We supply cytology laboratories that still prepare and stain their cell slides by hand, one at a time.
We want an automated bench slide processor that takes cells from sample tubes, lays them on slides and stains them.

1. Volume: 150 a year. A middle-priced laboratory instrument.
2. At least 40 samples a load, from 12 mL conical tubes (16.4 mm across, 105 mm long) to 25 × 75 mm slides (ISO 8037, 0.9 to 1.2 mm thick).
3. Each slide gets 200 µL, within 5 %, through a fresh 1000 µL conductive tip. The tip's socket narrows from 5.6 to 4.8 mm over 14 mm. Seating takes up to 50 N, stripping 30 N. Tube levels vary, so the machine must find the liquid.
4. Cells settle in a round spot 13 mm across and are stained there, without leaks.
5. Water, alcohol and two stains come from bottles beside the machine and stay separate until the slide. A 0.5 mL dose reaches the whole load within one minute. Lines see up to 1 bar.
6. Liquid is drawn off to within 1 mm of the glass, without touching it. Our vacuum unit stands on the floor, with a 6 mm bore hose.
7. Slides are carried in sets and loaded by hand from the front. A set fits only its own place, one way round.
8. Bench space 950 mm wide and 850 mm deep, bottles included. Rigid parts up to 950 mm high; hoses may rise higher. At most 60 kg.
9. 230 V, 200 W. Control from a workstation by nine-pin RS-232.
10. A stop button cuts motor power, and nothing may then drop. Gaps between the travelling arm and fixed guards are at least 25 mm (ISO 13854, finger).
11. Stains, alcohol and bleach get spilt and wiped.
12. The maker is a sheet-metal and machining shop. Its edge tumbler takes 300 mm; longer pieces are brushed by hand. We pay for moulding tools only for throwaway parts.

## Design

**What has to be reached, and how hard**

Four racks of twelve slides give 48 places, which clears the 40 asked. The arm must also reach 48 tubes, the fresh tips, a waste bag and a rinse trough. The largest routine force is the 50 N that seats a tip. Staining forces are small: a 10.3 mm syringe bore has 83 mm², so 1 bar puts 8.3 N on its plunger.

I first consider moving the deck under a fixed head. The deck is 640 mm wide and would have to travel about 545 mm, so it would sweep 1,185 mm of a 950 mm bench. The slides therefore stand still. A gantry with a second rail along the front would be stiffer, but that rail would lie in the splashes. I choose an arm that reaches forward from one rail behind a wall. Below a guard rail the front is free for loading, and the X rail, its motor and the boards sit behind sheet metal.

The price is overhang. The front row of tips is 388 mm ahead of the rail, so 50 N makes 19.4 N m. The X beam is aluminium, 50 × 30 mm and 636 mm long. With half the moment going to each end, it twists 9,700 × 318 / (26,000 × 258,000) = 0.00046 rad, or 0.18 mm at the tip. The arm's left beam, 8 × 40 mm, bends about 0.18 mm over 313 mm if it works alone. A tip is seated by force, so this does no harm. Across the 20 mm rail the moment makes about 970 N a side, which is light for a profile rail of that size.

**Three axes for the pipettor**

X runs 544.5 mm. Its 0.55 N m motor drives a 20-tooth, 3 mm belt pulley of 9.55 mm radius. Half the holding torque gives 28.8 N. The moving arm weighs an estimated 4 to 5 kg, so 3 m/s² takes up to 15 N and leaves the rest for friction and hose drag.

Y runs 286 mm along the arm. The motor stays at the arm's root. Half of 0.42 N m on a pulley of 6.37 mm radius gives 33 N, for a carriage and rod well under 1 kg.

For Z, a motor on the Y carriage would add 0.29 kg at the far end of the arm, and a cable that flexes with every move. I leave it at the root too. It turns a 5 mm square shaft through a 2:1 belt. A brass pinion slides along the shaft inside the carriage and meshes with teeth cut in the hollow stainless Z rod. Its pitch radius is 7.2 mm, so 50 N needs 50 × 7.2 / 2 = 180 N mm at the motor, which holds 420. The 50 N exceeds the axis's steady rating of 45 N, but not its 90 N peak. The rod is ground to 7.96 mm and runs in an acetal guide 72 mm long, reamed to 7.99 mm. At nominal sizes the tip's point strays 0.03 / 72 × 405 = 0.17 mm, inside a cup over 12 mm wide.

The tip adapter hangs from a PVC block that insulates it. A coaxial lead touches it through a spring, and an oscillator on the arm detects the liquid through the conductive tip. To shed a tip, the adapter rises through a fork 350 mm above the bench. At 30 N with a 22 mm lever, the fork's 24 × 2 mm root sees 660 / 16 = 41 MPa, low for 5052-H32.

**A cup locked over every slide**

The cells need a 13 mm well that seals on glass from 0.9 to 1.2 mm thick. One clamping plate over twelve wells would be held up by the thickest slide, and 0.3 mm of spread is more than half the seal's 0.55 mm squeeze. So each well is its own HDPE chamber. It locks by a 35° twist under ledges in the rack, and its two tabs flex to take up the glass. A 14 × 2 mm silicone O-ring seals it. One filling of a year's machines takes 7,200 chambers, and each is thrown away, so this is the part that earns a mould.

Racks are two aluminium plates: a 6 mm floor and an 8 mm top with the pockets. Two pins locate each rack. A third pin, in a different position at each place, admits only its own rack, one way round.

**Staining a column at once**

With one nozzle on the pipettor, 48 stops of about 1.3 s plus syringe refills take some 75 s, over the minute. I give the arm a second head that covers all four rows, so it needs no front-to-back axis. A 2 mL shot is 24 mm of plunger travel, 1.2 s at 20 mm/s. With a 25 mm lift, the step across and a share of refilling, a column takes about 3.6 s, and twelve take 43 s.

Each row has four dispensing tips, one for each liquid, and a longer vacuum tip. Every line forks twice through equal branches, so the four slides share a dose evenly. The dispensing tips end 14.4 mm above the vacuum tip and stay out of the liquid. The head rides on two ground posts in a reamed acetal guide. A linear stepper rated at 30 N lifts its estimated 0.6 kg, or 6 N. Its brake holds 0.06 N m, about 63 N at a 6 mm lead before friction.

Four 5 mL glass syringes with 60 mm strokes do the metering. A full step of the 2 mm screw is 0.01 mm, or 0.83 µL, fine enough for 200 µL. The screws are rated at 100 N against 8.3 N. Two syringes share a frame that goes into the wall as one unit. The water pump feeds either the pipettor or the rinse tips through a diverter valve.

**Making it at 150 a year**

The housing is steel sheet, 1.5 mm with 2 mm tower sides, laser cut, bent and powder coated; inner trays are zinc plated. That needs no tooling, but large sheets must be brushed by hand. The waste and tip station is coated aluminium sheet with a PP trough and tip tray. Carriages and most plates are milled 6061, to be anodised; the model still has them plain. Pins at the beam's ends and the arm's root set the level, so the screws only clamp. Wetted tips are stainless 316, and the manifolds are PVC. Motors, rails, belts, syringes, valves and the 24 V supply are bought.

A 34-way flat cable rolls in a trough behind the slot and serves the arm. The liquid lines rise to a mast and arch forward, with enough length to follow it. Intake lines arch in from the bottles.

Assembly starts with tray, deck and fascia. The tower sides follow with the X beam between them, then wall, boards and pumps. The arm is built onto its carriage, then the heads, station and covers. For service, the lower rear cover comes off with hood and hoses in place, and the supply and two boards come out on one tray.

**Check against the brief**

1. Cost: not costed; bought parts and shop hours must be priced before release.
2. Samples: met, 48 tubes and 48 slides, all within the X, Y and Z travel.
3. Tip forces: the drive and the fork meet them by calculation; the fork's lid is held by one thumb screw, to be tested. The tray holds 96 fresh tips, and the adapter's cone wedges 10.5 mm into their socket. The 5 % dose and level finding: to be tested.
4. Spot: the bore is 13 mm at its foot, but ends 1.45 mm above the glass. The spot's edge and sealing over the full range of glass: to be tested.
5. Liquids: separation met, with a pump, a line and four tips for each. Dose time, about 43 s by estimate, and the hose joints at 1 bar: to be tested.
6. Draw-off: set 0.6 mm over 1 mm glass, so 0.4 to 0.7 mm over the slide range. The posts' 0.06 mm play in their 66 mm guide can shift the outer tips by up to 0.22 mm, which leaves 0.18 to 0.92 mm. Scatter between racks: to be tested; if it uses that up, the platform needs shims. The rear port fits the 6 mm hose.
7. Slide racks: met by the third pin. Tube racks cannot be turned round, but they can be swapped with each other, so the workstation must check them.
8. Size, still without the screen in point 10: met, about 830 × 731 mm with bottles and hoses, which leaves 119 mm behind for the mains plug and vacuum hose, and 856 mm high with the head raised. Mass: about 57 kg by estimate, also without it: 31 kg of steel sheet, 15 kg of aluminium and 11 kg for all the rest. The screen must fit into the 120 mm of width and the 3 kg that are left, with the bottles outside it; to be checked. Until then the 60 kg limit isn't shown; if the screen is heavier, the steel sheet must be lightened.
9. Power: the supply takes 230 V, but a draw within 200 W isn't shown. The 6.3 A fuse carries 151 W at 24 V, about 172 W from the mains at an assumed 88 % efficiency, and blows only well above that. The draw of all motors and valves that run together has to be added up, and moves staggered if it is over. RS-232: met, with a nine-pin socket at the back.
10. Stop: met. Two relays in series cut the motor supply, the brake holds the head, and the motor's 5 N detent holds the 1.3 N rod. Finger gap: missed. It is 25 mm at the front, but 11.5 mm beside the arm's cable clip at the left stop and 5.5 mm beside the lift at the right stop. With the pipettor over the last column, the staining head also passes under the rail and 17.5 mm beyond it. In its slot the arm clears the hood by only 1.5 mm and the band below by 8 mm. Spacing the rail further out would cure only the gaps beside it. Before release, a screen must keep hands out of all these gaps, with a switch that cuts motor power when it is opened. The model still lacks both the screen and its switch.
11. Spills: coated, stainless and plastic surfaces; resistance to bleach to be tested. It attacks aluminium, plain or anodised, so the racks, the platform and the staining head's bar need a coating as well.
12. Shop: met, with one moulded part and hand brushing on pieces over 300 mm.

One more weak spot: the vacuum tips enter chamber after chamber. They can be rinsed over the trough, but carry-over has to be tested.

design.py (build123d, millimetres) builds the pieces and their assembly, and ends with product, the parts list, where each made piece names the folder of its shop programs. Its other words: bodies: what moves as one, the first standing still; joins: how the copies of a body hold; joints: a tree, each at 0 in the pose drawn; stops: copies that meet at the end of a range; couples: gears, screws, belts and cables; cables: drawn only; order: each copy with the way it comes from, and how far; show: about six seconds of the product at work; beside: lies by the product; yearly: how many are made in a year; spec: the ratings, loads, sizes and flows of such a product; drives: what moves each axis; tools: tool points with their payload; tolerances: datums, sizes and fits that matter, by piece. Part 1 of 5:

FILE: design.py
"""Bench cytology slide processor: a Cartesian arm with a pipettor and a staining head, four syringe pumps and four slide racks."""

import math
from collections import namedtuple
from functools import cache

from build123d import *


UP, DOWN, LEFT, RIGHT, FRONT, BACK = (0, 0, 1), (0, 0, -1), (-1, 0, 0), (1, 0, 0), (0, -1, 0), (0, 1, 0)
BOTH = (-1, 1)
ON_BASE = (Align.CENTER, Align.CENTER, Align.MIN)
UNDER = (Align.CENTER, Align.CENTER, Align.MAX)

# ---------------------------------------------------------------- standard sizes
PITCH = {2.5: 0.45, 3: 0.5, 4: 0.7, 5: 0.8, 6: 1, 8: 1.25, 10: 1}
CLEAR = {2.5: 2.9, 3: 3.4, 4: 4.5, 5: 5.5, 6: 6.6, 8: 9}
COUNTERBORE = {2.5: 5, 3: 6, 4: 8, 5: 9.5}
CAP_HEAD = {2.5: 4.5, 3: 5.5, 4: 7, 5: 8.5}  # ISO 4762
BUTTON_HEAD = {3: 5.7, 4: 7.6, 5: 9.5, 6: 10.5}  # ISO 7380
HEX_KEY = {2.5: 2, 3: 2.5, 4: 3, 5: 4, 6: 5}
SMALL_KEY = {3: 2, 4: 2.5, 5: 3, 6: 4}
NUT = {"ISO10511 M4": (7, 5), "ISO4035 M4": (7, 2), "ISO4035 M6": (10, 3), "ISO4032 M8": (13, 6.8)}  # across flats, height
CLINCH = {3: (4.2, 6.3, 1.5), 4: (5.4, 7.9, 2), 5: (6.4, 8.7, 2)}  # shank, body, height
SINK_RATIO = 2.24  # ISO 10642 head over thread
PRESS = 0.02  # a reamed hole lies so much under its pin
SLIP = 0.02  # and so much over a dowel or bearing that slides into it
BOND = 0.1  # a hole lies so much over the tube or pin that is set in it with epoxy
RUNNING = 0.06  # a journal lies so much under its reamed hole
LEAD_IN = 0.4
Stepper = namedtuple("Stepper", "side length corner pitch screw pilot boss shaft shaft_l encoder brake", defaults=[0])
NEMA23 = Stepper(56.4, 41, 4, 47.14, 5.1, 38.1, 1.6, 6.35, 21, 12)
NEMA17 = Stepper(42.3, 40, 4.5, 31, 3, 22, 2, 5, 24, 12)
NEMA14 = Stepper(35, 34, 4, 26, 3, 22, 2, 5, 22, 12)
PUMP_STEPPER = NEMA14._replace(shaft=8, shaft_l=130, encoder=0)
VALVE_STEPPER = NEMA14._replace(length=52)
LIFT_STEPPER = Stepper(28, 45, 2.5, 23, 2.5, 22, 2, 6, 0, 10, 20)
SHAFT_FLAT = 0.5
Rail = namedtuple("Rail", "length width height waist pitch hole head sink top gap block_w block_l steel_l along across thread deep")
X_RAIL = Rail(632, 20, 17.5, 14.6, 60, 6, 9.5, 8.5, 30, 4.6, 44, 77.5, 50.5, 36, 32, 5, 6)
Y_RAIL = Rail(340, 9, 6.5, 7.4, 20, 3.5, 6, 3.5, 10, 2, 20, 39.9, 29.9, 16, 15, 3, 3)
PUMP_RAIL = Rail(115, 12, 8, 10, 25, 3.5, 6, 4.5, 13, 3, 27, 45.4, 32.4, 20, 20, 3, 3.5)  # its block bears 36 N m; the plunger puts 4.4 on it
RAIL_SEAT, RAIL_ROOM = 1, 0.15  # a small rail is pushed against one flank of its groove, which sets it straight; the room lies at the other
Belt = namedtuple("Belt", "pitch width back land tooth groove mouth face flange")
HTD3 = Belt(3, 9, 0.8, 0.38, ((0.45, 1.15), (1, 0)), 1.28, 2, 10.3, 1.2)
GT2 = Belt(2, 6, 0.38, 0.25, ((0.3, 0.7), (0.62, 0)), 0.75, 1.3, 7, 1)
PULLEY_TEETH, Z_WHEEL_TEETH, PULLEY_HUB_L = 20, 40, 7
BEARING_BORE, BEARING_OD, BEARING_W = 10, 19, 5  # 6800
BEARING_SEAT, JOURNAL = BEARING_OD + SLIP, BEARING_BORE + 0.005  # a bonded slip fit and k5, which leave the bearing its clearance
SENSOR_PITCH, SENSOR_FOOT, SENSOR_H, SENSOR_W, SENSOR_GAP = 19, 3.1, 10.8, 6.3, 3.1
FLAG_D, FLAG_L = 2, 24
SLIDE = (25, 75, 1)  # ISO 8037 microscope slide
GROMMET_HOLE = 20

# ---------------------------------------------------------------- base and tower
T, SIDE_T = 1.5, 2  # sheet; bent at a radius of its thickness, unless one is given
HALF_W = 320
FLOOR_Z, DECK_Z, TOP_Z = 15, 90, 610
DECK_FRONT, BACK_Y = -430, 240  # y = 0 is the back of the pump wall
FASCIA_TOP_Y, FASCIA_FOOT_Y, FASCIA_RETURN_Y = -450, -469, -405
BUTTON_X, BUTTON_Z, BUTTON_D = -279, 60, 19
TRAY_HALF, TRAY_LIP = HALF_W - T, 28
RIB_YS, RIB_FLANGE, STOP_LEAD_X = (-225, 120), 18, -270
SIDE_FLANGE, SIDE_FOOT = 18, 24
SIDE_BACK, SIDE_TOP, INNER_HALF = BACK_Y - T, TOP_Z - T, HALF_W - SIDE_T
FLANGE_X = HALF_W - 11.5
WALL_TOP = 400
BAND_Z0, BAND_Z1, BAND_WRAP = 380, 490, 22
HOOD_LIP_Z, HOOD_R, HOOD_TAIL_Z = 541, 6, 580
GUARD_Y, GUARD_Z, GUARD_H, GUARD_T, GUARD_R = -425, 530, 70, 6, 12  # it leaves 25 for fingers before the arm's nose
GUARD_SCREW_YS, GUARD_END, GUARD_PAD = (35, 160), 175, (150, 50, 5)  # the pads stand it off, clear of an arm that runs into its buffers
GUARD_HALF = HALF_W + GUARD_PAD[2] + GUARD_T
BLANK_X0, BLANK_X1, BLANK_SEAM, PANEL_TOP = 235, 303, 222, 379
INLET_X, SERIAL_X, SOCKET_Z = -200, -110, 52
INLET_CUT = (27.5, 47.5)  # IEC C14 with switch
SERIAL_CUT, SERIAL_SHELL, SERIAL_PITCH = (20.5, 11.4, 3), (19.3, 10.7, 3), 25  # D-sub 9, IEC 60807-3: width, height, corner
JACK_THREAD, JACK_PITCH, JACK_HEX, JACK_STUD = 2.85, 0.635, 4.75, 8  # 4-40 UNC
WIRE_HOLE, EARTH_AT, BASE_NUT = (-130, 185), (-220, 200), (7, 4.6, 10)
TUBE_EXIT, INTAKE_AT = (10, 420), (70, 358)  # x, z in the rear cover; y, z in the right side
VENT_L, VENT_W, VENT_PITCH, VENT_ZS, REAR_SEAM = 60, 4, 12, (160, 520), 400
MAST_X, MAST_Y, MAST_Z, MAST_D, MAST_R, MAST_LEAN = 29, 222, 598, 8, 24, 16
MAST_FEEDS, MAST_THREAD, MAST_WASHER = (60, 72, 26), 28, (8.4, 24, 2)
MAST_TOP_X = MAST_X + MAST_FEEDS[1] * math.sin(math.radians(MAST_LEAN)) + 2 * MAST_R * (1 - math.cos(math.radians(MAST_LEAN)))
MAST_TOP_Z = MAST_Z + MAST_FEEDS[0] + MAST_FEEDS[2] + MAST_FEEDS[1] * math.cos(math.radians(MAST_LEAN)) + 2 * MAST_R * math.sin(math.radians(MAST_LEAN))
HOLDER_W, HOLDER_REACH, BUNDLE_D = 18, 51, 12

# ---------------------------------------------------------------- electrics
RACKING_Y, RACKING_X0, RACKING_X1, RACKING_TOP, RACKING_FOOT = 40, -295, -20, 381, 52
SUPPLY, SUPPLY_AT, SUPPLY_HOLES = (215, 115, 30), (-175, 172), (150, 50)
BOARD_W, BOARD_L, BOARD_T, BOARD_STANDOFF = 76, 130, 1.6, 8
BOARD_HOLES = [(side * 32, y) for y in (59, -37) for side in BOTH]
BOARD_XS, BOARD_Z = (-225, -125), 312  # the arm's drive board, the control board
MOTOR_PLUGS = [(side * 31, y) for y in (3, -20) for side in BOTH]
SENSOR_PLUGS = [(side * 31, y) for y in (44, 26) for side in BOTH]
POWER_PLUG, BRAKE_PLUG = (0, -58), (0, -32)
CONTROL_PLUGS = {"supply": (-18, -57), "stop": (-31, -22), "vacuum": (-31, 14), "diverter": (-31, 32), "serial": (-31, 44), "arm": (30, 40), "pump 1": (30, 12), "pump 2": (30, -16)}
LINK_W, LINK_L, LINK_AT, LINK_HOLES = 72, 44, (-1, 129), (63, 35)
LINK_PLUGS = {"y motor": (-15, -17), "z motor": (0, -17), "lift motor": (17, -17), "y sensors": (-24, -8), "z sensors": (-8, -8), "lift sensors": (8, -8), "level": (24, -8), "flat": (0, 15)}
LOOP_BOARD, LOOP_BOARD_X, LOOP_HOLES = (64, 58), -60, (56, 40)
LOOP_PLUGS = {"y motor": (2, -17), "z motor": (2, 0), "lift motor": (2, 17), "y sensors": (-11, -17), "z sensors": (-11, 0), "lift sensors": (-11, 17), "brake": (-24, 0), "flat": (16, 0)}
DIVERTER_AT, VACUUM_AT, VACUUM_PORT_AT = (100, 186), (215, 186), (275, 425)  # the valves hang under the cable shelf, where a drip reaches nothing live
LOOP_Y, LOOP_W, LOOP_WALL, LOOP_Z, LOOP_TOP, LOOP_CLAMP_X, LOOP_SLOT_X = 203, 68, 9.5, 455, 503, 20, 50
FLAT_CLAMP, FLAT_W, FLAT_T, FLAT_RISE, FLAT_PITCH = (12, 56, 4), 43.5, 1, 1.7, 49

# ---------------------------------------------------------------- deck
RACK_W, RACK_L, RACK_PITCH, RACK_Y, FIELD_X = 100.5, 342, 101, -223, 89
RACK_XS = [FIELD_X + (k - 1.5) * RACK_PITCH for k in range(4)]
PLATFORM_T, RACK_BASE_T, RACK_TOP_T = 6, 6, 8
RACK_Z = DECK_Z + PLATFORM_T
GLASS_Z = RACK_Z + RACK_BASE_T + SLIDE[2]
COLUMN, ROW, CHAMBER_OFFSET = 31, 81, 8
ROWS = [(k - 1.5) * ROW for k in range(4)]
STATIONS = [(side * COLUMN, y) for y in ROWS for side in (-1, 0, 1)]
POCKET, FINGER_RECESS, DIP = (26.2, 76.5), (29, 16), 4
RACK_END, KEY_XS, LOCATOR_D, KEY_D, BLANK_D, PIN_L = 165.5, (-40, -31, 31, 40), 4, 2.5, 3, 10
HANDLE_W, HANDLE_H, HANDLE_D, HANDLE_R, HANDLE_TAP = 42, 25, 5, 7.5, 8
CHAMBER_BORE, CHAMBER_OD, CHAMBER_H, CHAMBER_DRAFT = 13, 16.2, 28, 0.3
FOOT_D, FOOT_T, TAB_W, TAB_R, LUG_H, LOCK_TURN = 25.8, 2.6, 4.5, 15.2, 4, 35
LUG_L, LUG_RAMP, NOTCH_R, FOOT_GAP = 1.5, (2.7, 0.8), 0.35, 0.2  # the foot clears slides from 0.9 to 1.2 thick
SEAL_BORE, SEAL_CORD, SEAL_GROOVE = 14, 2, 1.25  # 27 % squeeze, of which the tabs give up a third: 15 % is left on the thinnest slide
SEAL_SEAT, SEAL_LIP = 17.7, 17.3  # the rebate grips the ring, and narrows to its mouth
STATION_X0, STATION_WALL, STATION_X1, STATION_Y0, STATION_Y1, STATION_Z, STATION_T = -287, -201, -116, -396, -26, 180, 3
BAG_X, BAG_Y, BAG_MOUTH, BAG_TOP, BAG_FOOT, BAG_WALL = -245, -352.5, (69, 65), 278, 124, 0.5
LID_BACK, LID_SKIRT, LID_HEM = -308, 40, 24
FORK_X, FORK_Y, FORK_Z, FORK_W, FORK_END = -264, -341, 350, 24, -257  # where a tip is stripped: its point is in the bag's mouth, 30 over the used tips
TROUGH_X, TROUGH_W, TROUGH_Y0, TROUGH_Y1, TROUGH_H, DRAIN_Y = -178, 20, -380, -68, 32, -100
DRAIN_SEAL, DRAIN_GAP = (10, 13.5, 1), 0.8  # 20 % squeeze
TIP_X, TIP_Y, TIP_GRID, TIP_ROWS, TIP_L, TIP_COLLAR = -145, -343, 9, 32, 96, 16  # 9 mm microplate grid
TIP_MID, TIP_FIELD = TIP_Y + (TIP_ROWS - 1) * TIP_GRID / 2, (28, TIP_ROWS * TIP_GRID + 2)
CARRIER_W, CARRIER_Y0, CARRIER_Y1, CARRIER_TAB, TIP_TRAY_T = 42, -376, -30, 42, 5
SNAP_D, SNAP_BEAD, SNAP_L, PRONG_W, PRONG_L, KNOB = 7, 7.8, 7.5, 3, 21, (10, 25, 4)  # about 8 N lifts each end
TUBE_TRAY_Y0, TUBE_TRAY_Y1, TUBE_RACK_PITCH, TUBE_RACK_GRIP = -309, -34, 64.2, (30, 54)
TUBE_RACK, TUBE_PITCH, TUBE_D, TUBE_L = (78, 63.6, 75), 18.6, 16.4, 105  # 12 mL conical centrifuge tube
BOTTLE_D, BOTTLE_H, BOTTLE_SHOULDER, BOTTLE_NECK = 48, 240, 196, 17
BOTTLES = {"Water bottle": (348, -2), "Alcohol bottle": (401, -55), "Counterstain bottle": (352, -74), "Haematoxylin bottle": (417, -125)}
TUBING, TAG_Z, TAG_L = 3, BOTTLE_H + 10, 10

# ---------------------------------------------------------------- arm: its x is measured from the Z rod
ARM_X, CARRIAGE_Y = RACK_XS[0] - COLUMN, RACK_Y + ROWS[0] + CHAMBER_OFFSET
X_ENDS, Y_ENDS, Z_RANGE, LIFT_TRAVEL = (-271, 273.5), (-346, -60), (-28, 164), 192  # past each X end, 5 are free for the buffer's stroke
ARM_Z0, ARM_H, PLATE_T = 498, 40, 8
ARM_Z1, CARRIAGE_Z = ARM_Z0 + ARM_H, ARM_Z0 - PLATE_T
RAIL_X, RAIL_Y, RAIL_Z, BLOCK_X = -1.5, 45, CARRIAGE_Z - X_RAIL.top, -3
BEAM_W, BEAM_H, SHOULDER = 50, 30, 1
BEAM_Z, BEAM_BACK = RAIL_Z + SHOULDER - BEAM_H / 2, RAIL_Y + BEAM_W / 2
X_BELT_Y, X_MOTOR_X, X_SPAN, BRACKET_T, LUG_X, LUG_W = 120, -288, 592.5, 3, 7, 16
X_BELT_Z = RAIL_Z + 1 + PULLEY_HUB_L + HTD3.flange + HTD3.face / 2
X_BELT_BACK = X_BELT_Y - PULLEY_TEETH * HTD3.pitch / (2 * math.pi) - HTD3.back
BUFFER_L, BUFFER_Y, CARRIAGE_BACK, X_SENSOR_X, X_FLAG_X = 10, 140, 150, -250, 16
BEAM_LEFT, BEAM_RIGHT, BEAM_T, ANGLE_W, ANGLE_T, WEB_T = -29, 21.5, 8, 20, 3, 5  # inner faces of the two beams
SLOT_HALF = BEAM_RIGHT + WEB_T - ANGLE_W
BEAM_DOWEL, ROOT_DOWEL, NOSE_DOWEL = (6, 14), (4, 10), (3, 8)
BEAM_DOWEL_AT, BEAM_DOWEL_DEEP = (19, 8), BEAM_DOWEL[1] - SIDE_T - 1  # from the beam's middle, back and up
BEAM_PIN_ZONE, SIDE_PIN_ZONE = 0.065, 0.045  # position of the pin holes
DIAMOND_D, DIAMOND_LAND, DIAMOND_WAIST, DIAMOND_UNDER = 5, 1, 3.5, 0.02  # the relieved head of the second pin at each end of the beam, f8
DIAMOND_SUNK = 0.3  # its shoulder lies so far under the beam's end, where the side shuts it in
NOSE_Y0, NOSE_Y1, ROOT_Y0, ROOT_Y1, ROOT_TOP, ARM_END = -394, -376, -30, 55, 508, 69
ROOT_SCREW_YS, ROOT_DOWEL_YS = (-4, 40), (-14, 49)
Y_RAIL_Y, Y_RAIL_Z, Y_BELT_X, Y_BELT_Z, Y_MOTOR_Y, Y_SPAN, BRIDGE_T = -203, 508, -19.5, 527, 37, 422, 6
Y_BELT_BACK = Y_BELT_X + PULLEY_TEETH * GT2.pitch / (2 * math.pi) + GT2.back
Y_HALF, Y_PLATE_X0, GUIDE_X0, GUIDE_X1, GUIDE_Z0, GUIDE_Z1 = 20, BEAM_LEFT - RAIL_SEAT + Y_RAIL.top, -7, 20.5, 496, 534
Y_BUFFER_X, Y_BUFFER_Z, Y_FLAG_X, Y_FLAG_Z, SENSOR_Y, Y_CLAMP_L = -13, 503, -12, 516, -24, 22
MODULE, PINION_TEETH, PINION_W, PINION_HUB, PINION_L, PINION_POCKET, SQUARE = 0.8, 18, 9, 9, 25, 17, 5
SQUARE_HOLE, FLOATING_HOLE = SQUARE + RUNNING, SQUARE + 0.2  # broached for drawn bar, h11; in the wider one the front end floats
SQUARE_MOUTH, SHAFT_CHAMFER = 1.2, 0.8
ROD_D, ROD_BORE, ROD_Z0, ROD_L, RACK_GAPS = 8, 3, 303, 286, (-69, 16)
ROD_GROUND, GUIDE_BORE = ROD_D - 0.04, ROD_D - 0.01  # the rod is ground h6 and its guide reamed H7, which steadies the tip
RACK_LINE, ROD_SOCKET = ROD_D / 2 - MODULE, ROD_D + 0.05
SHAFT_X, SHAFT_Z, SHAFT_Y0, SHAFT_Y1 = RACK_LINE + MODULE * PINION_TEETH / 2, 515, -384, 78
Z_PLATE_Y, Z_BELT_Y, Z_SPAN, Z_BELT_TEETH, SLEEVE_Y, SLEEVE_COLLAR, SLEEVE_LS = 90, 83.5, 54.63, 85, 66, (13, 6), (12, 30)
BLOCK_TOP, BLOCK_L, BLOCK_D, SOCKET_L = 315, 38, 16, 12
ADAPTER_END, ADAPTER_D, ADAPTER_BORE, ADAPTER_THREAD, ADAPTER_SEAT = 212, 6, 2, 17, 12
TIP_SOCKET, CONE = (4.8, 5.6, 14), (5.1, 5.8, 12)  # small end, large end, length: the cone is 0.1 tight when 10.5 deep
LINE_D, PASSAGE_D, ROD_SEAT, GLAND_THREAD, GLAND_L = 2.5, 3.2, (3.1, 0.75), 5, 5.5
CONTACT_D, CONTACT_WIRE, CONTACT_COILS, CONTACT_L, CONTACT_FREE = 2, 0.25, 8, 6, 8  # the level contact presses on the adapter with 1.6 N
CONTACT_Z, PLUG_GAP, PLUG_NECK = (ADAPTER_D - BLOCK_D) / 2, 0.6, 3  # out from the block; the plug's stud stops short of the adapter, and leaves room for a lock nut
GUIDE_BOSS_Z, GUIDE_COLLAR_Z = BLOCK_TOP + Z_RANGE[1], 551
CAP_Z, CAP_L, CAP_D, GUIDE_BOSS_D = GUIDE_COLLAR_Z - Z_RANGE[0], 16, 14, 12
CAP_SOCKET = ROD_Z0 + ROD_L - CAP_Z

# ---------------------------------------------------------------- staining head: its origin lies on the lift screw
LIFT_X, LIFT_Y = COLUMN, RACK_Y + CHAMBER_OFFSET
LIFT_HALF, LIFT_X1, POST_X, POST_Y, POST_D, POST_TOP, LIFT_SCREW_TOP, LIFT_STUD = 34, 46, 7, 22, 8, 856, 757, 18
LIFT_GUIDE_Z0, LIFT_GUIDE_Z1, LIFT_COVER_X, LIFT_COVER_TOP = 494, 560, (8.5, 23), 626
LIFT_MOTOR_Z = LIFT_GUIDE_Z0 - PLATE_T  # the motor hangs under the guide, so that the screw never leaves its nut
HEAD_Z, HEAD_H, HEAD_W, HEAD_L = 358, 12, 20, 270
HEAD_TOP = HEAD_Z + HEAD_H
COLLAR_D, COLLAR_L = 14, 8
PROBE_D, PROBE_FLANGE, PROBE_L, PROBE_RING, VACUUM_D, DISPENSE_D = 12, 15, 24, 3.1, 2.5, 1.6
PROBE_PLAY = 1.5  # each bundle is set on a feeler over a slide, and clamped, up to so far either way
VACUUM_END, DISPENSE_END, TIP_TOP = GLASS_Z + 0.6 + LIFT_TRAVEL, 310, 380  # the vacuum tips stop 0.6 over the glass
MANIFOLD, PORT_PITCH, PORT_STAGGER, OUTLET_ZS, MANIFOLD_PITCH = (24, 16, 30), 4.5, 3, (17, 24), 10
BRANCH_D, BARB_THREAD, BARB_HEX, BARB_L = 2, 3.5, (4.5, 2), 7
YOKE_H, BUNDLE_Y, FEED_RING = 20, -45, 3
MAIN_MANIFOLD_X, TONGUE_W, HOSE_RISE = 34, 20, 16
PEG_D, PEG_L = 4, 28  # half of it stands out, and ends 8 short of the rod's cap

# ---------------------------------------------------------------- twin pumps: x is measured from the middle of a pair
PUMP_XS, SYRINGE_PITCH, STROKE = (40.5, 160.5), 40, 60
SYRINGE_XS = [side * SYRINGE_PITCH / 2 for side in BOTH]
PUMP_X0, PUMP_X1, PUMP_T, SYRINGE_Y = -46.5, 72.5, 4, -20
PUMP_FACE = -T - PUMP_T
SHELF_W, SHELF_ZS, BACK_PLATE_Y, BACK_PLATE_T, REBATE = 78, (100, 226), 58, 10, 2
SCREW_Y, UPRIGHT_T, UPRIGHT_W, PUMP_BLOCK_Z, NOTCH, PUMP_BOARD_Z = 24, 9, 32, 196, (26, 14), 177
SHELF_BACK, UPRIGHT_BACK = BACK_PLATE_Y + BACK_PLATE_T, BACK_PLATE_Y + RAIL_SEAT - PUMP_RAIL.top
FLAG_Y, FLAG_Z = UPRIGHT_BACK - UPRIGHT_T / 2, SHELF_ZS[1] - 4 - FLAG_L
BLADE_W, BLADE_H, BLADE_Z, EYE = 6, 12, SHELF_ZS[0] + PLATE_T + STROKE, 10
NUT_FLANGE, NUT_BARREL, NUT_CIRCLE = (22, 3.5), (10.2, 10), 16
VALVE_Z, VALVE_W, VALVE_L, PLUG_D, PORT_X, PORT_H, VALVE_TURN = 330, 34, 27.5, 18, 7, 10, 130
VALVE_LUG = (3, 3, 20)  # reach, height, angle: it stops the plug on each port
BARREL_OD, BARREL_BORE, BARREL_Z0, FERRULE = 14, 10.3, 185, (17, 23)  # 5 mL over the stroke
BARREL_TOP, TUBE_Z = VALVE_Z - VALVE_W / 2, 373


# ================================================================ places
def facing(way, *points):
    """Places whose z axis points the given way."""
    return [Plane(p, x_dir=BACK if way[0] else RIGHT, z_dir=way).location for p in points]


def deeper(places, depth):
    return [p * Pos(0, 0, -depth) for p in places]


def behind(places, grip):
    """The far face of what each screw passes through, looking away from it."""
    return [p * Pos(0, 0, -grip) * Rot(180, 0, 0) for p in places]


def within(frames, places):
    return [frame * p for frame in frames for p in places]


def on_sides(x, *spots):
    """Screws that go into both sides at these (y, z): the left ones, then the right."""
    return [p for side in BOTH for p in facing((side, 0, 0), *[(side * x, y, z) for y, z in spots])]


def half(places, k):
    return places[k * len(places) // 2:(k + 1) * len(places) // 2]


def square(pitch, across=None):
    return [Pos(i * pitch / 2, j * (across or pitch) / 2) for i in BOTH for j in BOTH]


def rail_holes(rail):
    count = int((rail.length - 10) // rail.pitch) + 1
    return [Pos((k - (count - 1) / 2) * rail.pitch, 0, rail.height - rail.sink) for k in range(count)]


def lugs(sensors):
    return within(sensors, [Pos(side * SENSOR_PITCH / 2, 0, SENSOR_FOOT) for side in BOTH])


ARM, SLIDER, HEAD = Pos(ARM_X, 0, 0), Pos(ARM_X, CARRIAGE_Y, 0), Pos(ARM_X + LIFT_X, LIFT_Y, 0)
PUMPS = [Pos(x, 0, 0) for x in PUMP_XS]
CHANNELS = [Pos(x, 0, 0) for x in SYRINGE_XS]
RACKS = [Pos(x, RACK_Y, RACK_Z) for x in RACK_XS]
QUARTER = Rot(0, 0, 90)

FEET = [Pos(side * 280, y, FLOOR_Z) for y in (-380, 200) for side in BOTH]
DECK_SCREWS = on_sides(HALF_W, *[(y, FLOOR_Z + 17) for y in (-380, -170, 200)])
FASCIA_SCREWS = facing(DOWN, *[(x, -416, FLOOR_Z - T) for x in (-240, 0, 240)])
FASCIA_WAY = Vector(0, FASCIA_TOP_Y - FASCIA_FOOT_Y, DECK_Z - FLOOR_Z + T).normalized()
BUTTON = Plane((BUTTON_X, FASCIA_TOP_Y - (DECK_Z - BUTTON_Z) * FASCIA_WAY.Y / FASCIA_WAY.Z, BUTTON_Z), x_dir=RIGHT, z_dir=(0, -FASCIA_WAY.Z, FASCIA_WAY.Y)).location
INLET, SERIAL = facing(BACK, (INLET_X, BACK_Y, SOCKET_Z), (SERIAL_X, BACK_Y, SOCKET_Z))
SERIAL_SCREWS = within([SERIAL], [Pos(side * SERIAL_PITCH / 2, 0, 1) for side in BOTH])
SIDE_SCREWS = facing(UP, *[(side * (HALF_W - 15), y, DECK_Z + SIDE_T) for side in BOTH for y in (30, 95, 210)])
WALL_SCREWS = facing(FRONT, *[(side * FLANGE_X, -T, z) for side in BOTH for z in (110, 320)])
BAND_SCREWS = on_sides(HALF_W + T, (13, 400), (13, 470))
GUARD_SCREWS = on_sides(GUARD_HALF, *[(y, GUARD_Z) for y in GUARD_SCREW_YS])
GUARD_PADS = on_sides(HALF_W, (sum(GUARD_SCREW_YS) / 2, GUARD_Z))
REAR_SCREWS = facing(BACK, *[(side * FLANGE_X, BACK_Y, z) for side in BOTH for z in (110, REAR_SEAM - 20, REAR_SEAM + 20, 560)])
HOOD_SCREWS = facing(BACK, *[(side * FLANGE_X, BACK_Y + T, 590) for side in BOTH])
BLANK_SCREWS = facing(FRONT, *[(x, -2 * T, z) for z in (148, 252) for x in (246, 290)])
BEAM_SCREWS = on_sides(HALF_W, *[(RAIL_Y + side * 13, BEAM_Z) for side in BOTH])
BEAM_DOWELS = on_sides(INNER_HALF, *[(RAIL_Y + side * BEAM_DOWEL_AT[0], BEAM_Z + side * BEAM_DOWEL_AT[1]) for side in BOTH])
DOWEL_LINE = math.degrees(math.atan2(BEAM_DOWEL_AT[1], BEAM_DOWEL_AT[0]))
DIAMOND_PINS = [place * Rot(0, 0, side * DOWEL_LINE) for side, place in zip(BOTH, BEAM_DOWELS[1::2])]  # the lands stand across the line to the round dowel
BUFFER_SCREWS = on_sides(HALF_W, (BUFFER_Y, CARRIAGE_Z + PLATE_T / 2))
LOOP_SCREWS = on_sides(HALF_W, *[(y, LOOP_Z - 14) for y in (LOOP_Y - 15, LOOP_Y + 15)])
GROMMETS = [Pos(*WIRE_HOLE, DECK_Z), *facing(BACK, (TUBE_EXIT[0], BACK_Y, TUBE_EXIT[1]))]
RIB_GROMMET = facing(BACK, (STOP_LEAD_X, T, SOCKET_Z))
INTAKE = facing(RIGHT, (HALF_W, *INTAKE_AT))
RACKING_SCREWS = facing(UP, *[(x, RACKING_Y + RACKING_FOOT - 10, DECK_Z + T) for x in (-260, -60)])
SUPPLY_PLACE, VACUUM_PORT = facing(BACK, (SUPPLY_AT[0], RACKING_Y + T, SUPPLY_AT[1]), (VACUUM_PORT_AT[0], BACK_Y, VACUUM_PORT_AT[1]))
DIVERTER, VACUUM_VALVE = facing(DOWN, (*DIVERTER_AT, LOOP_Z - T), (*VACUUM_AT, LOOP_Z - T))
SUPPLY_SCREWS = behind(within([SUPPLY_PLACE], square(*SUPPLY_HOLES)), T)
DIVERTER_HOLES = [Pos(side * 7, 0, 0) for side in BOTH]
DIVERTER_SCREWS, VACUUM_SCREWS = (behind(within([valve], DIVERTER_HOLES), T) for valve in (DIVERTER, VACUUM_VALVE))
LOOP_PLACE = facing(DOWN, (LOOP_BOARD_X, LOOP_Y, LOOP_Z - BOARD_STANDOFF))[0]
LOOP_SPOTS = within([LOOP_PLACE], square(*LOOP_HOLES))
FIXED_CLAMP, MOVING_CLAMP = Pos(LOOP_CLAMP_X, LOOP_Y, LOOP_Z), Pos(X_FLAG_X, LOOP_Y, LOOP_TOP)
FLAT_SCREWS = [Pos(0, side * FLAT_PITCH / 2, FLAT_CLAMP[2]) for side in BOTH]
BOARD_SPOTS = [Pos(x, y, 0) for x, y in BOARD_HOLES]
TOWER_BOARDS = facing(BACK, *[(x, RACKING_Y + BOARD_STANDOFF, BOARD_Z) for x in BOARD_XS])
EARTHS = {  # sheet: its thickness, its flush-head studs; the deck's first takes the inlet's earth and nothing else
    "Deck": (T, facing(DOWN, (*EARTH_AT, DECK_Z)) + facing(UP, *[(x, 150, DECK_Z - T) for x in (-200, -90, 230)])),
    "Base tray": (T, facing(UP, (-110, 160, FLOOR_Z))),
    "Left side": (SIDE_T, facing(RIGHT, (-HALF_W, 150, 140))),
    "Right side": (SIDE_T, facing(LEFT, (HALF_W, 150, 140), (HALF_W, 170, 570))),
    "Pump wall": (T, facing(BACK, (222, -T, 150))),
    "Service cover": (T, facing(FRONT, (-60, BACK_Y, 120))),
    "Rear cover": (T, facing(FRONT, (-280, BACK_Y, 425))),
    "Hood": (T, facing(DOWN, (230, 215, TOP_Z))),
}
MAST_SEATS = [Pos(MAST_X, MAST_Y, TOP_Z), *facing(DOWN, (MAST_X, MAST_Y, TOP_Z - T))]
MAST_TOP = Pos(MAST_TOP_X, MAST_Y, MAST_TOP_Z)
HOLDER_SCREW = facing(LEFT, (-MAST_D / 2 - 8, 0, -12))

PLATFORM_SCREWS = facing(UP, *[(FIELD_X + i * 180, RACK_Y + j * 140, RACK_Z) for i in BOTH for j in BOTH])
LOCATORS = [Pos(0, side * RACK_END, 0) for side in BOTH]
KEY_PINS = [rack * Pos(x, RACK_END, 0) for rack, x in zip(RACKS, KEY_XS)]
KEY_BLANKS = [rack * Pos(x, RACK_END, 0) for rack, own in zip(RACKS, KEY_XS) for x in KEY_XS if x != own]
HANDLES = [Pos(0, side * RACK_END, RACK_BASE_T + RACK_TOP_T) for side in BOTH]
HANDLE_SCREWS = facing(DOWN, *[(i * HANDLE_W / 2, j * RACK_END, 0) for j in BOTH for i in BOTH])
RACK_SCREWS = facing(DOWN, *[(side * 46, 0, 0) for side in BOTH])
CHAMBERS = [Pos(x, y + CHAMBER_OFFSET, RACK_BASE_T + SLIDE[2] + FOOT_GAP) for x, y in STATIONS]
STATION_SCREW = facing(UP, (-252, -357, DECK_Z + STATION_T))
TUBE_TRAY_SCREWS = facing(UP, *[(x, -42.5, DECK_Z + STATION_T + T) for x in (-268, -222)])
FRAME_SCREWS = facing(LEFT, *[(STATION_WALL - STATION_T, y, 108) for y in (-378, -326)])
LID_SCREW = facing(RIGHT, (STATION_WALL + SIDE_T, -360, BAG_TOP - 14))
TROUGH_SCREWS = facing(DOWN, *[(TROUGH_X, y, STATION_Z - STATION_T) for y in (TROUGH_Y0 + 7, TROUGH_Y1 - 7)])
CARRIER_SCREWS = facing(UP, *[(TIP_X, y, STATION_Z + SIDE_T) for y in (CARRIER_Y0 + 10, CARRIER_Y1 - 10)])
TRAY_KNOB = Pos(14.5, 158, TIP_TRAY_T)
TUBE_RACKS = [Pos(STATION_WALL - 1 - TUBE_RACK[0] / 2, TUBE_TRAY_Y0 + 2 * T + TUBE_RACK[1] / 2 + k * TUBE_RACK_PITCH, DECK_Z + STATION_T + T) for k in range(4)]
TUBE_SPOTS = [Pos((i - 1.5) * TUBE_PITCH, (j - 1) * TUBE_PITCH, 0) for j in range(3) for i in range(4)]
TUBE_KEYS = [Pos(side * TUBE_PITCH, -TUBE_PITCH / 2, 0) for side in BOTH]  # off centre: a rack that is turned round stands on them
TUBE_PINS = within(TUBE_RACKS, TUBE_KEYS)

X_RAIL_PLACE = Pos(RAIL_X, RAIL_Y, RAIL_Z)
X_MOTOR, X_IDLER = Pos(X_MOTOR_X, X_BELT_Y, RAIL_Z - BRACKET_T), Pos(X_MOTOR_X + X_SPAN, X_BELT_Y, RAIL_Z)
X_MOTOR_SCREWS = behind(within([X_MOTOR], square(NEMA23.pitch)), 5)
X_PULLEY = X_MOTOR * Pos(0, 0, BRACKET_T + 1)
BRACKET_SCREWS = facing(BACK, *[(x, BEAM_BACK + BRACKET_T, BEAM_Z - 4) for x in (-285, -245, 262, 288)])
X_SENSOR = [Pos(X_SENSOR_X, CARRIAGE_BACK + T / 2, RAIL_Z) * QUARTER]
BLOCK_SCREWS = within([Pos(BLOCK_X, RAIL_Y, CARRIAGE_Z + 3)], square(X_RAIL.along, X_RAIL.across))
LUG_SCREWS = facing(UP, *[(LUG_X + side * 4.5, X_BELT_BACK - 5, ARM_Z0) for side in BOTH])
X_CLAMP_SCREWS = facing(BACK, *[(LUG_X, X_BELT_BACK + 6, X_BELT_Z + side * 7.5) for side in BOTH])
X_FLAG_SCREWS = facing(BACK, *[(X_FLAG_X + side * 7, CARRIAGE_BACK + T, CARRIAGE_Z + PLATE_T / 2) for side in BOTH])
LINK_PLACE = Pos(*LINK_AT, ARM_Z0 + BOARD_STANDOFF)
LINK_SPOTS = within([LINK_PLACE], square(*LINK_HOLES))
LEFT_SCREWS = facing(LEFT, *[(BEAM_LEFT - BEAM_T, y, Y_BUFFER_Z) for y in ROOT_SCREW_YS])
RIGHT_SCREWS = facing(RIGHT, *[(BEAM_RIGHT + WEB_T, y, Y_BUFFER_Z) for y in ROOT_SCREW_YS])
ROOT_DOWELS = [p for way, x in ((LEFT, BEAM_LEFT), (RIGHT, BEAM_RIGHT)) for p in facing(way, *[(x, y, Y_BUFFER_Z) for y in ROOT_DOWEL_YS])]
NOSE_DOWELS = facing(LEFT, (BEAM_LEFT, (NOSE_Y0 + NOSE_Y1) / 2, 513))
NOSE_LEFT_SCREWS = facing(LEFT, *[(BEAM_LEFT - BEAM_T, y, Y_BUFFER_Z) for y in (NOSE_Y0 + 5, NOSE_Y1 - 5)])
NOSE_RIGHT_SCREWS = facing(RIGHT, *[(BEAM_RIGHT + WEB_T, NOSE_Y0 + 7, z) for z in (Y_BUFFER_Z, 529)])
COVER_SCREWS = facing(LEFT, *[(BEAM_LEFT - BEAM_T - T, y, 525) for y in (-360, -200, -40)])
CLIP_T, CLIP_REACH, COAX_D = 0.8, 10, 2
Y_RAIL_PLACE = facing(RIGHT, (BEAM_LEFT - RAIL_SEAT, Y_RAIL_Y, Y_RAIL_Z))[0]
Y_MOTOR = facing(DOWN, (Y_BELT_X, Y_MOTOR_Y, ARM_Z1 + BRIDGE_T))[0]
Y_MOTOR_SCREWS = within([Y_MOTOR * Pos(0, 0, 2.5)], square(NEMA17.pitch))
Y_PULLEY = facing(DOWN, (Y_BELT_X, Y_MOTOR_Y, Y_BELT_Z + GT2.face / 2 + GT2.flange + PULLEY_HUB_L))[0]
Y_IDLER, Y_IDLER_L = Pos(Y_BELT_X, Y_MOTOR_Y - Y_SPAN, Y_BELT_Z - 5.5), 11
BRIDGE_SCREWS = facing(UP, *[(x, y, ARM_Z1 + BRIDGE_T) for x in (BEAM_LEFT - BEAM_T / 2, 15) for y in (10, ARM_END - 5)])
Y_BUFFERS = [*facing(BACK, (Y_BUFFER_X, NOSE_Y1, Y_BUFFER_Z)), *facing(FRONT, (Y_BUFFER_X, ROOT_Y0, Y_BUFFER_Z))]
Y_SENSOR = facing(UP, (Y_FLAG_X, SENSOR_Y, ROOT_TOP))
Z_MOTOR = facing(FRONT, (SHAFT_X, Z_PLATE_Y + PLATE_T, SHAFT_Z + Z_SPAN))[0]
Z_MOTOR_SCREWS = within([Z_MOTOR * Pos(0, 0, PLATE_T)], square(NEMA17.pitch))
Z_PULLEY = Z_MOTOR * Pos(0, 0, 3)
Z_WHEEL, REAR_SLEEVE, REAR_BEARING = facing(BACK, *[(SHAFT_X, y, SHAFT_Z) for y in (SLEEVE_Y + SLEEVE_COLLAR[1], SLEEVE_Y, Z_PLATE_Y)])
FRONT_SLEEVE, FRONT_BEARING = facing(FRONT, *[(SHAFT_X, y, SHAFT_Z) for y in (NOSE_Y1 + SLEEVE_COLLAR[1], NOSE_Y1)])
SLEEVE_SCREW = facing(FRONT, (0, -SQUARE / 2 - 4, SLEEVE_COLLAR[1] / 2))
Z_PLATE_SCREWS = facing(DOWN, *[(SHAFT_X + side * 14, Z_PLATE_Y + PLATE_T / 2, CARRIAGE_Z) for side in BOTH])
Y_PLATE_SCREWS = within(facing(RIGHT, (Y_PLATE_X0 + 7.5, 0, Y_RAIL_Z)), square(Y_RAIL.along, Y_RAIL.across))
Y_CLAMP_SCREWS = facing(RIGHT, *[(GUIDE_X0 - 2.8, 0, Y_BELT_Z + side * 5) for side in BOTH])
GUIDE_SCREWS = within(facing(RIGHT, (4, 0, SHAFT_Z)), square(31, 28))
Y_FLAG = facing(BACK, (Y_FLAG_X, Y_HALF, Y_FLAG_Z))
BUSH_SCREW = facing(UP, (SHAFT_X, -8.5, SHAFT_Z + PINION_POCKET / 2 + 10))
BLOCK_SCREW = facing(FRONT, (0, -ROD_D / 2 - 4, BLOCK_L - SOCKET_L / 2))
CAP_SCREW = facing(FRONT, (0, -ROD_GROUND / 2 - 3, CAP_SOCKET / 2))
COAX = facing(LEFT, (-BLOCK_D / 2, 0, SOCKET_L - 5))
COAX_ELBOW, COAX_LEAN = (7, 24, 18), 45  # out from the block, stem, boot
COAX_BOOT = Pos(0, -COAX_ELBOW[1], COAX_ELBOW[0]) * Rot(0, COAX_LEAN, 0)
INSULATOR = Pos(0, 0, BLOCK_TOP - BLOCK_L)

LIFT_BLOCK_SCREWS = facing(LEFT, *[(BEAM_RIGHT - LIFT_X, side * 11, z) for side in BOTH for z in (507, 526)])
LIFT_MOTOR = Pos(0, 0, LIFT_MOTOR_Z)
LIFT_MOTOR_SCREWS = within([LIFT_MOTOR * Pos(0, 0, 5)], square(LIFT_STEPPER.pitch))
LIFT_PLATE_SCREWS = facing(DOWN, *[(1.5, side * 29.5, LIFT_MOTOR_Z + 4) for side in BOTH])
LIFT_COVER_SCREWS = [facing((0, side, 0), (17 - LIFT_X, side * (LIFT_HALF + T), ARM_Z1 + 7))[0] for side in BOTH]
POSTS = [Pos(POST_X, side * POST_Y, HEAD_Z) for side in BOTH]
COLLARS = [Pos(POST_X, side * POST_Y, z) * Rot(0, 0, side * 90) for z in (LIFT_MOTOR_Z - COLLAR_L, LIFT_GUIDE_Z1 + LIFT_TRAVEL) for side in BOTH]
COLLAR_SCREW = facing(RIGHT, ((POST_D - RUNNING) / 2 + 3, 0, COLLAR_L / 2))
POST_SCREWS = facing(RIGHT, *[(POST_X + (POST_D - RUNNING) / 2 + 5, side * POST_Y, z) for z in (HEAD_Z + HEAD_H / 2, POST_TOP - YOKE_H / 2) for side in BOTH])
PROBES = [Pos(0, y, HEAD_TOP) for y in ROWS]
PROBE_SCREWS = facing(RIGHT, *[(PROBE_D / 2 + 4, y, HEAD_Z + HEAD_H / 2) for y in ROWS])
NOZZLES = [Rot(0, 0, 45 + 90 * k) * Pos(PROBE_RING, 0, 0) for k in range(4)]
MAIN_MANIFOLD, ROW_MANIFOLDS = Pos(MAIN_MANIFOLD_X, 0, HEAD_TOP), [Rot(0, 0, turn) * Pos(0, ROW, HEAD_TOP) for turn in (180, 0)]  # each line forks twice, evenly, so four slides get equal doses
MANIFOLDS = [*ROW_MANIFOLDS, MAIN_MANIFOLD]
PORTS = [Pos((k - 2) * PORT_PITCH, BOTH[k % 2] * PORT_STAGGER, MANIFOLD[2]) for k in range(5)]
OUTLETS = [p for side in BOTH for p in facing((0, side, 0), *[(port.position.X, side * MANIFOLD[1] / 2, OUTLET_ZS[k % 2]) for k, port in enumerate(PORTS)])]
MANIFOLD_HOLES = facing(DOWN, *[(side * MANIFOLD_PITCH / 2, 0, 0) for side in BOTH])
MANIFOLD_SCREWS = within(MANIFOLDS, deeper(MANIFOLD_HOLES, -HEAD_H))
TUBE_PEG = facing(LEFT, (POST_X - HOLDER_W / 2, 0, POST_TOP - YOKE_H + 6))

PUMP_SCREWS = facing(FRONT, (-36, PUMP_FACE, 285), (62, PUMP_FACE, 104), (62, PUMP_FACE, 360))
SHELF_SCREWS = facing(FRONT, *[(side * 34, PUMP_FACE, z + PLATE_T / 2) for z in SHELF_ZS for side in BOTH])
BACK_PLATE_SCREWS = facing(BACK, *[(x, SHELF_BACK, z + PLATE_T / 2) for z in SHELF_ZS for x in (-30, 0, 30)])
PUMP_RAILS = [place * QUARTER for place in facing(FRONT, *[(x, BACK_PLATE_Y + RAIL_SEAT, (sum(SHELF_ZS) + PLATE_T) / 2) for x in SYRINGE_XS])]
PUMP_BLOCK = facing(FRONT, (0, BACK_PLATE_Y + RAIL_SEAT, PUMP_BLOCK_Z))[0] * QUARTER
UPRIGHT_SCREWS = within([PUMP_BLOCK * Pos(0, 0, PUMP_RAIL.top + UPRIGHT_T)], square(PUMP_RAIL.along, PUMP_RAIL.across))
PUMP_MOTORS = within(CHANNELS, facing(DOWN, (0, SCREW_Y, SHELF_ZS[1] + PLATE_T)))
PUMP_MOTOR_SCREWS = within(deeper(PUMP_MOTORS, -4.5), square(NEMA14.pitch))
NUT_SCREWS = [Pos(0, SCREW_Y, BLADE_Z + BLADE_H + NUT_FLANGE[1]) * Rot(0, 0, 45 + 90 * k) * Pos(NUT_CIRCLE / 2, 0, 0) for k in range(4)]
PUMP_SENSORS = within(CHANNELS, facing(DOWN, (0, FLAG_Y, SHELF_ZS[1])))
PLUNGER_SCREW = facing(FRONT, (0, SYRINGE_Y - EYE / 2, BLADE_Z + BLADE_H / 2))
VALVE_MOTORS = within(CHANNELS, facing(FRONT, (0, -T, VALVE_Z)))
VALVES = deeper(VALVE_MOTORS, -PUMP_T)
VALVE_MOTOR_SCREWS = within(VALVES, square(NEMA14.pitch)[::3])
VALVE_HOLES = square(NEMA14.pitch)[1:3]
PUMP_BOARD = facing(BACK, (0, SHELF_BACK + BOARD_STANDOFF, PUMP_BOARD_Z))
PUMP_STANDOFFS = deeper(within(PUMP_BOARD, BOARD_SPOTS), BOARD_STANDOFF)


# ================================================================ features
def block(x0, x1, y0, y1, z0, z1, mode=Mode.ADD):
    with Locations(((x0 + x1) / 2, (y0 + y1) / 2, (z0 + z1) / 2)):
        Box(abs(x1 - x0), abs(y1 - y0), abs(z1 - z0), mode=mode)


def barrel(d, z0, z1, mode=Mode.ADD):
    with Locations((0, 0, (z0 + z1) / 2)):
        Cylinder(d / 2, z1 - z0, mode=mode)


def turned(*outline):
    """Revolves (radius, z) corners about z."""
    with BuildSketch(Plane.XZ) as section:
        Polygon(*outline, align=None)
    revolve(section.sketch, Axis.Z)


def cut_out(plane, shape, depth):
    extrude(plane * shape, amount=depth, dir=-plane.z_dir, mode=Mode.SUBTRACT)


def rounded(width, height, radius, places=(Location(),)):
    with BuildSketch() as sketch:
        with Locations(*places):
            RectangleRounded(width, height, radius)
    return sketch.sketch


def holes(places, d, depth, start=0):
    with Locations(*deeper(places, start)):
        Cylinder(d / 2, depth, align=UNDER, mode=Mode.SUBTRACT)


def slots(places, d, play, depth, turn=0):
    with BuildSketch(*[Plane(p) for p in places]) as sketch:
        SlotCenterToCenter(2 * play, d, rotation=turn)
    extrude(sketch.sketch, amount=-depth, mode=Mode.SUBTRACT)


def drilled(places, d, depth, start=0):
    """Blind holes that end in the drill's point."""
    holes(places, d, depth, start)
    with Locations(*deeper(places, start + depth)):
        Cone(0, d / 2, 0.3 * d, align=UNDER, mode=Mode.SUBTRACT)


def tapped(places, d, depth, start=0):
    """Blind threads, drilled two pitches deeper."""
    drilled(places, d - PITCH[d], depth + 2 * PITCH[d], start)
    holes(places, d, depth, start)


def lead_in(places, d, size=LEAD_IN):
    with Locations(*places):
        Cone(d / 2, d / 2 + size, size, align=UNDER, mode=Mode.SUBTRACT)


def counterbored(places, d, depth, sunk):
    holes(places, CLEAR[d], depth)
    holes(places, COUNTERBORE[d], sunk, -sunk)


def countersunk(places, d, depth):
    holes(places, CLEAR[d], depth)
    lead_in(places, CLEAR[d], (SINK_RATIO * d - CLEAR[d]) / 2)


def clinch_holes(places, d):
    holes(places, CLINCH[d][0], 10)


def dowel_seats(places, dowel, depth=None):
    """Blind holes for dowels that are pressed in, by half their length unless a depth is given."""
    drilled(places, dowel[0] - PRESS, (depth or dowel[1] / 2) + 1)


def dowel_holes(places, dowel, depth):
    """The holes that slide over those dowels."""
    holes(behind(places, 0), dowel[0] + SLIP, depth)


def d_shell(width, height, radius):
    with BuildSketch() as shell:
        Trapezoid(width + 2 * radius * (1 / math.tan(math.radians(40)) - 1), height, 80)
        fillet(shell.vertices(), radius)
    return shell.sketch


def stud_holes(sheet):  # a pad of 12 round each is masked from the paint
    holes(behind(EARTHS[sheet][1], 0), 4, EARTHS[sheet][0])


def folded(line, t, r=None):
    """Section of a bent sheet: one face follows the line, and the metal lies to its left."""
    outer = [Vector(p) for p in line]
    ways = [(b - a).normalized() for a, b in zip(outer, outer[1:])]
    normals = [Vector(-w.Y, w.X) for w in (ways[0], *ways, ways[-1])]
    inner = [p + (a + b) * (t / (1 + a.dot(b))) for p, a, b in zip(outer, normals, normals[1:])]
    with BuildSketch() as section:
        Polygon(*[(p.X, p.Y) for p in outer + inner[::-1]], align=None)
        for k in range(1, len(outer) - 1):
            convex, concave = (outer[k], inner[k]) if ways[k - 1].cross(ways[k]).Z > 0 else (inner[k], outer[k])
            fillet(section.vertices().sort_by_distance(convex)[0], (r or t) + t)
            fillet(section.vertices().sort_by_distance(concave)[0], r or t)
    return section.sketch


def flange(start, end, out, toward, height, t=T):
    """A square flange whose outer corner runs from start to end, on a web that ends 2 t short of it."""
    plane, run = Plane(start, x_dir=out, z_dir=Vector(out).cross(Vector(toward))), Vector(end) - Vector(start)
    extrude(plane * folded([(-3 * t, 0), (0, 0), (0, height)], t), amount=run.length, dir=run.normalized())


def bent_along_x(line, x0, x1, t=T, r=None):
    extrude(Plane.YZ.offset(x0) * folded(line, t, r), amount=x1 - x0, dir=RIGHT)


# ================================================================ base
def make_base_tray():
    y0, y1 = DECK_FRONT + 2, BACK_Y - 2
    with BuildPart() as tray:
        block(2 * T - TRAY_HALF, TRAY_HALF - 2 * T, y0, y1, FLOOR_Z, FLOOR_Z + T)
        for side in BOTH:
            flange((side * TRAY_HALF, y0, FLOOR_Z), (side * TRAY_HALF, y1, FLOOR_Z), (side, 0, 0), UP, TRAY_LIP)
        clinch_holes(DECK_SCREWS + FASCIA_SCREWS, 4)
        clinch_holes(behind(FEET, 0), 5)
        stud_holes("Base tray")
    return tray.part

def make_deck_rib():
    low, high = FLOOR_Z + T, DECK_Z - T
    with BuildPart() as rib:
        bent_along_x([(-RIB_FLANGE, low), (T, low), (T, high - T), (RIB_FLANGE, high - T)], 12 - HALF_W, HALF_W - 12)
        holes(RIB_GROMMET, GROMMET_HOLE, T)
    return rib.part


def make_deck():
    edge, y0, y1 = HALF_W - 2 * T, DECK_FRONT + 2 * T, BACK_Y - 2 * T
    ear_top, slope = DECK_Z - 3 * T, FASCIA_WAY.Y / FASCIA_WAY.Z
    ear = [(y0, FLOOR_Z), (y0, ear_top), (FASCIA_TOP_Y + 1, ear_top), (FASCIA_TOP_Y + 1 - (ear_top - FLOOR_Z - 2) * slope, FLOOR_Z + 2), (FASCIA_FOOT_Y + 5, FLOOR_Z)]
    with BuildPart() as deck:
        block(-edge, edge, y0, y1, DECK_Z - T, DECK_Z)
        flange((-edge, DECK_FRONT, DECK_Z), (edge, DECK_FRONT, DECK_Z), FRONT, DOWN, 16)
        flange((-edge, BACK_Y, DECK_Z), (edge, BACK_Y, DECK_Z), BACK, DOWN, DECK_Z - FLOOR_Z)
        for side in BOTH:
            flange((side * HALF_W, y0, DECK_Z), (side * HALF_W, y1, DECK_Z), (side, 0, 0), DOWN, DECK_Z - FLOOR_Z)
            with BuildSketch(Plane.YZ.offset(side * HALF_W)):  # the ear closes the end of the fascia
                Polygon(*ear, align=None)
            extrude(amount=T, dir=(-side, 0, 0))
        holes(DECK_SCREWS, CLEAR[4], T)
        clinch_holes(SIDE_SCREWS + RACKING_SCREWS + PLATFORM_SCREWS + STATION_SCREW + TUBE_TRAY_SCREWS, 4)
        holes(GROMMETS[:1], GROMMET_HOLE, T)
        stud_holes("Deck")
        cut_out(Plane(INLET), rounded(*INLET_CUT, 1), T)
        cut_out(Plane(SERIAL), d_shell(*SERIAL_CUT), T)
        slots([SERIAL], 3.2, SERIAL_PITCH / 2, T)
    return deck.part


def make_fascia():
    with BuildPart() as fascia:
        bent_along_x([(DECK_FRONT - 0.3, DECK_Z), (FASCIA_TOP_Y, DECK_Z), (FASCIA_FOOT_Y, FLOOR_Z - T), (FASCIA_RETURN_Y, FLOOR_Z - T)], -HALF_W, HALF_W)
        holes(FASCIA_SCREWS, CLEAR[4], T)
        holes(deeper([BUTTON], -1), BUTTON_D + 0.2, T + 2)
    return fascia.part


# ================================================================ tower
def tower_side(k):
    side, bend = BOTH[k], 2 * SIDE_T
    x, inward = side * HALF_W, (-side, 0, 0)
    with BuildPart() as panel:
        block(x, side * INNER_HALF, bend, SIDE_BACK - bend, DECK_Z + bend, SIDE_TOP - bend)
        for y, out, top in ((0, FRONT, BAND_Z1), (SIDE_BACK, BACK, SIDE_TOP - HOOD_R)):  # the arm passes over the front flange
            flange((x, y, DECK_Z + bend), (x, y, top), out, inward, SIDE_FLANGE, SIDE_T)
        for z, out, height in ((DECK_Z, DOWN, SIDE_FOOT), (SIDE_TOP, UP, SIDE_FLANGE)):
            flange((x, HOOD_R, z), (x, SIDE_BACK - HOOD_R, z), out, inward, height, SIDE_T)
        holes(half(SIDE_SCREWS, k) + half(BUFFER_SCREWS, k) + half(LOOP_SCREWS, k), CLEAR[4], SIDE_T)
        holes(half(BEAM_SCREWS, k), CLEAR[6], SIDE_T)
        dowel_holes(half(BEAM_DOWELS, k)[:1], BEAM_DOWEL, SIDE_T)
        holes(behind(half(DIAMOND_PINS, k), 0), DIAMOND_D + SLIP, SIDE_T)
        clinch_holes(half(WALL_SCREWS, k) + half(BAND_SCREWS, k) + half(REAR_SCREWS, k) + half(HOOD_SCREWS, k), 4)
        clinch_holes(deeper(half(GUARD_SCREWS, k), GUARD_HALF - HALF_W), 5)
        stud_holes(("Left side", "Right side")[k])
        if side > 0:
            holes(INTAKE, GROMMET_HOLE + 5, SIDE_T)
    return panel.part


def make_left_side():
    return tower_side(0)


def make_right_side():
    return tower_side(1)
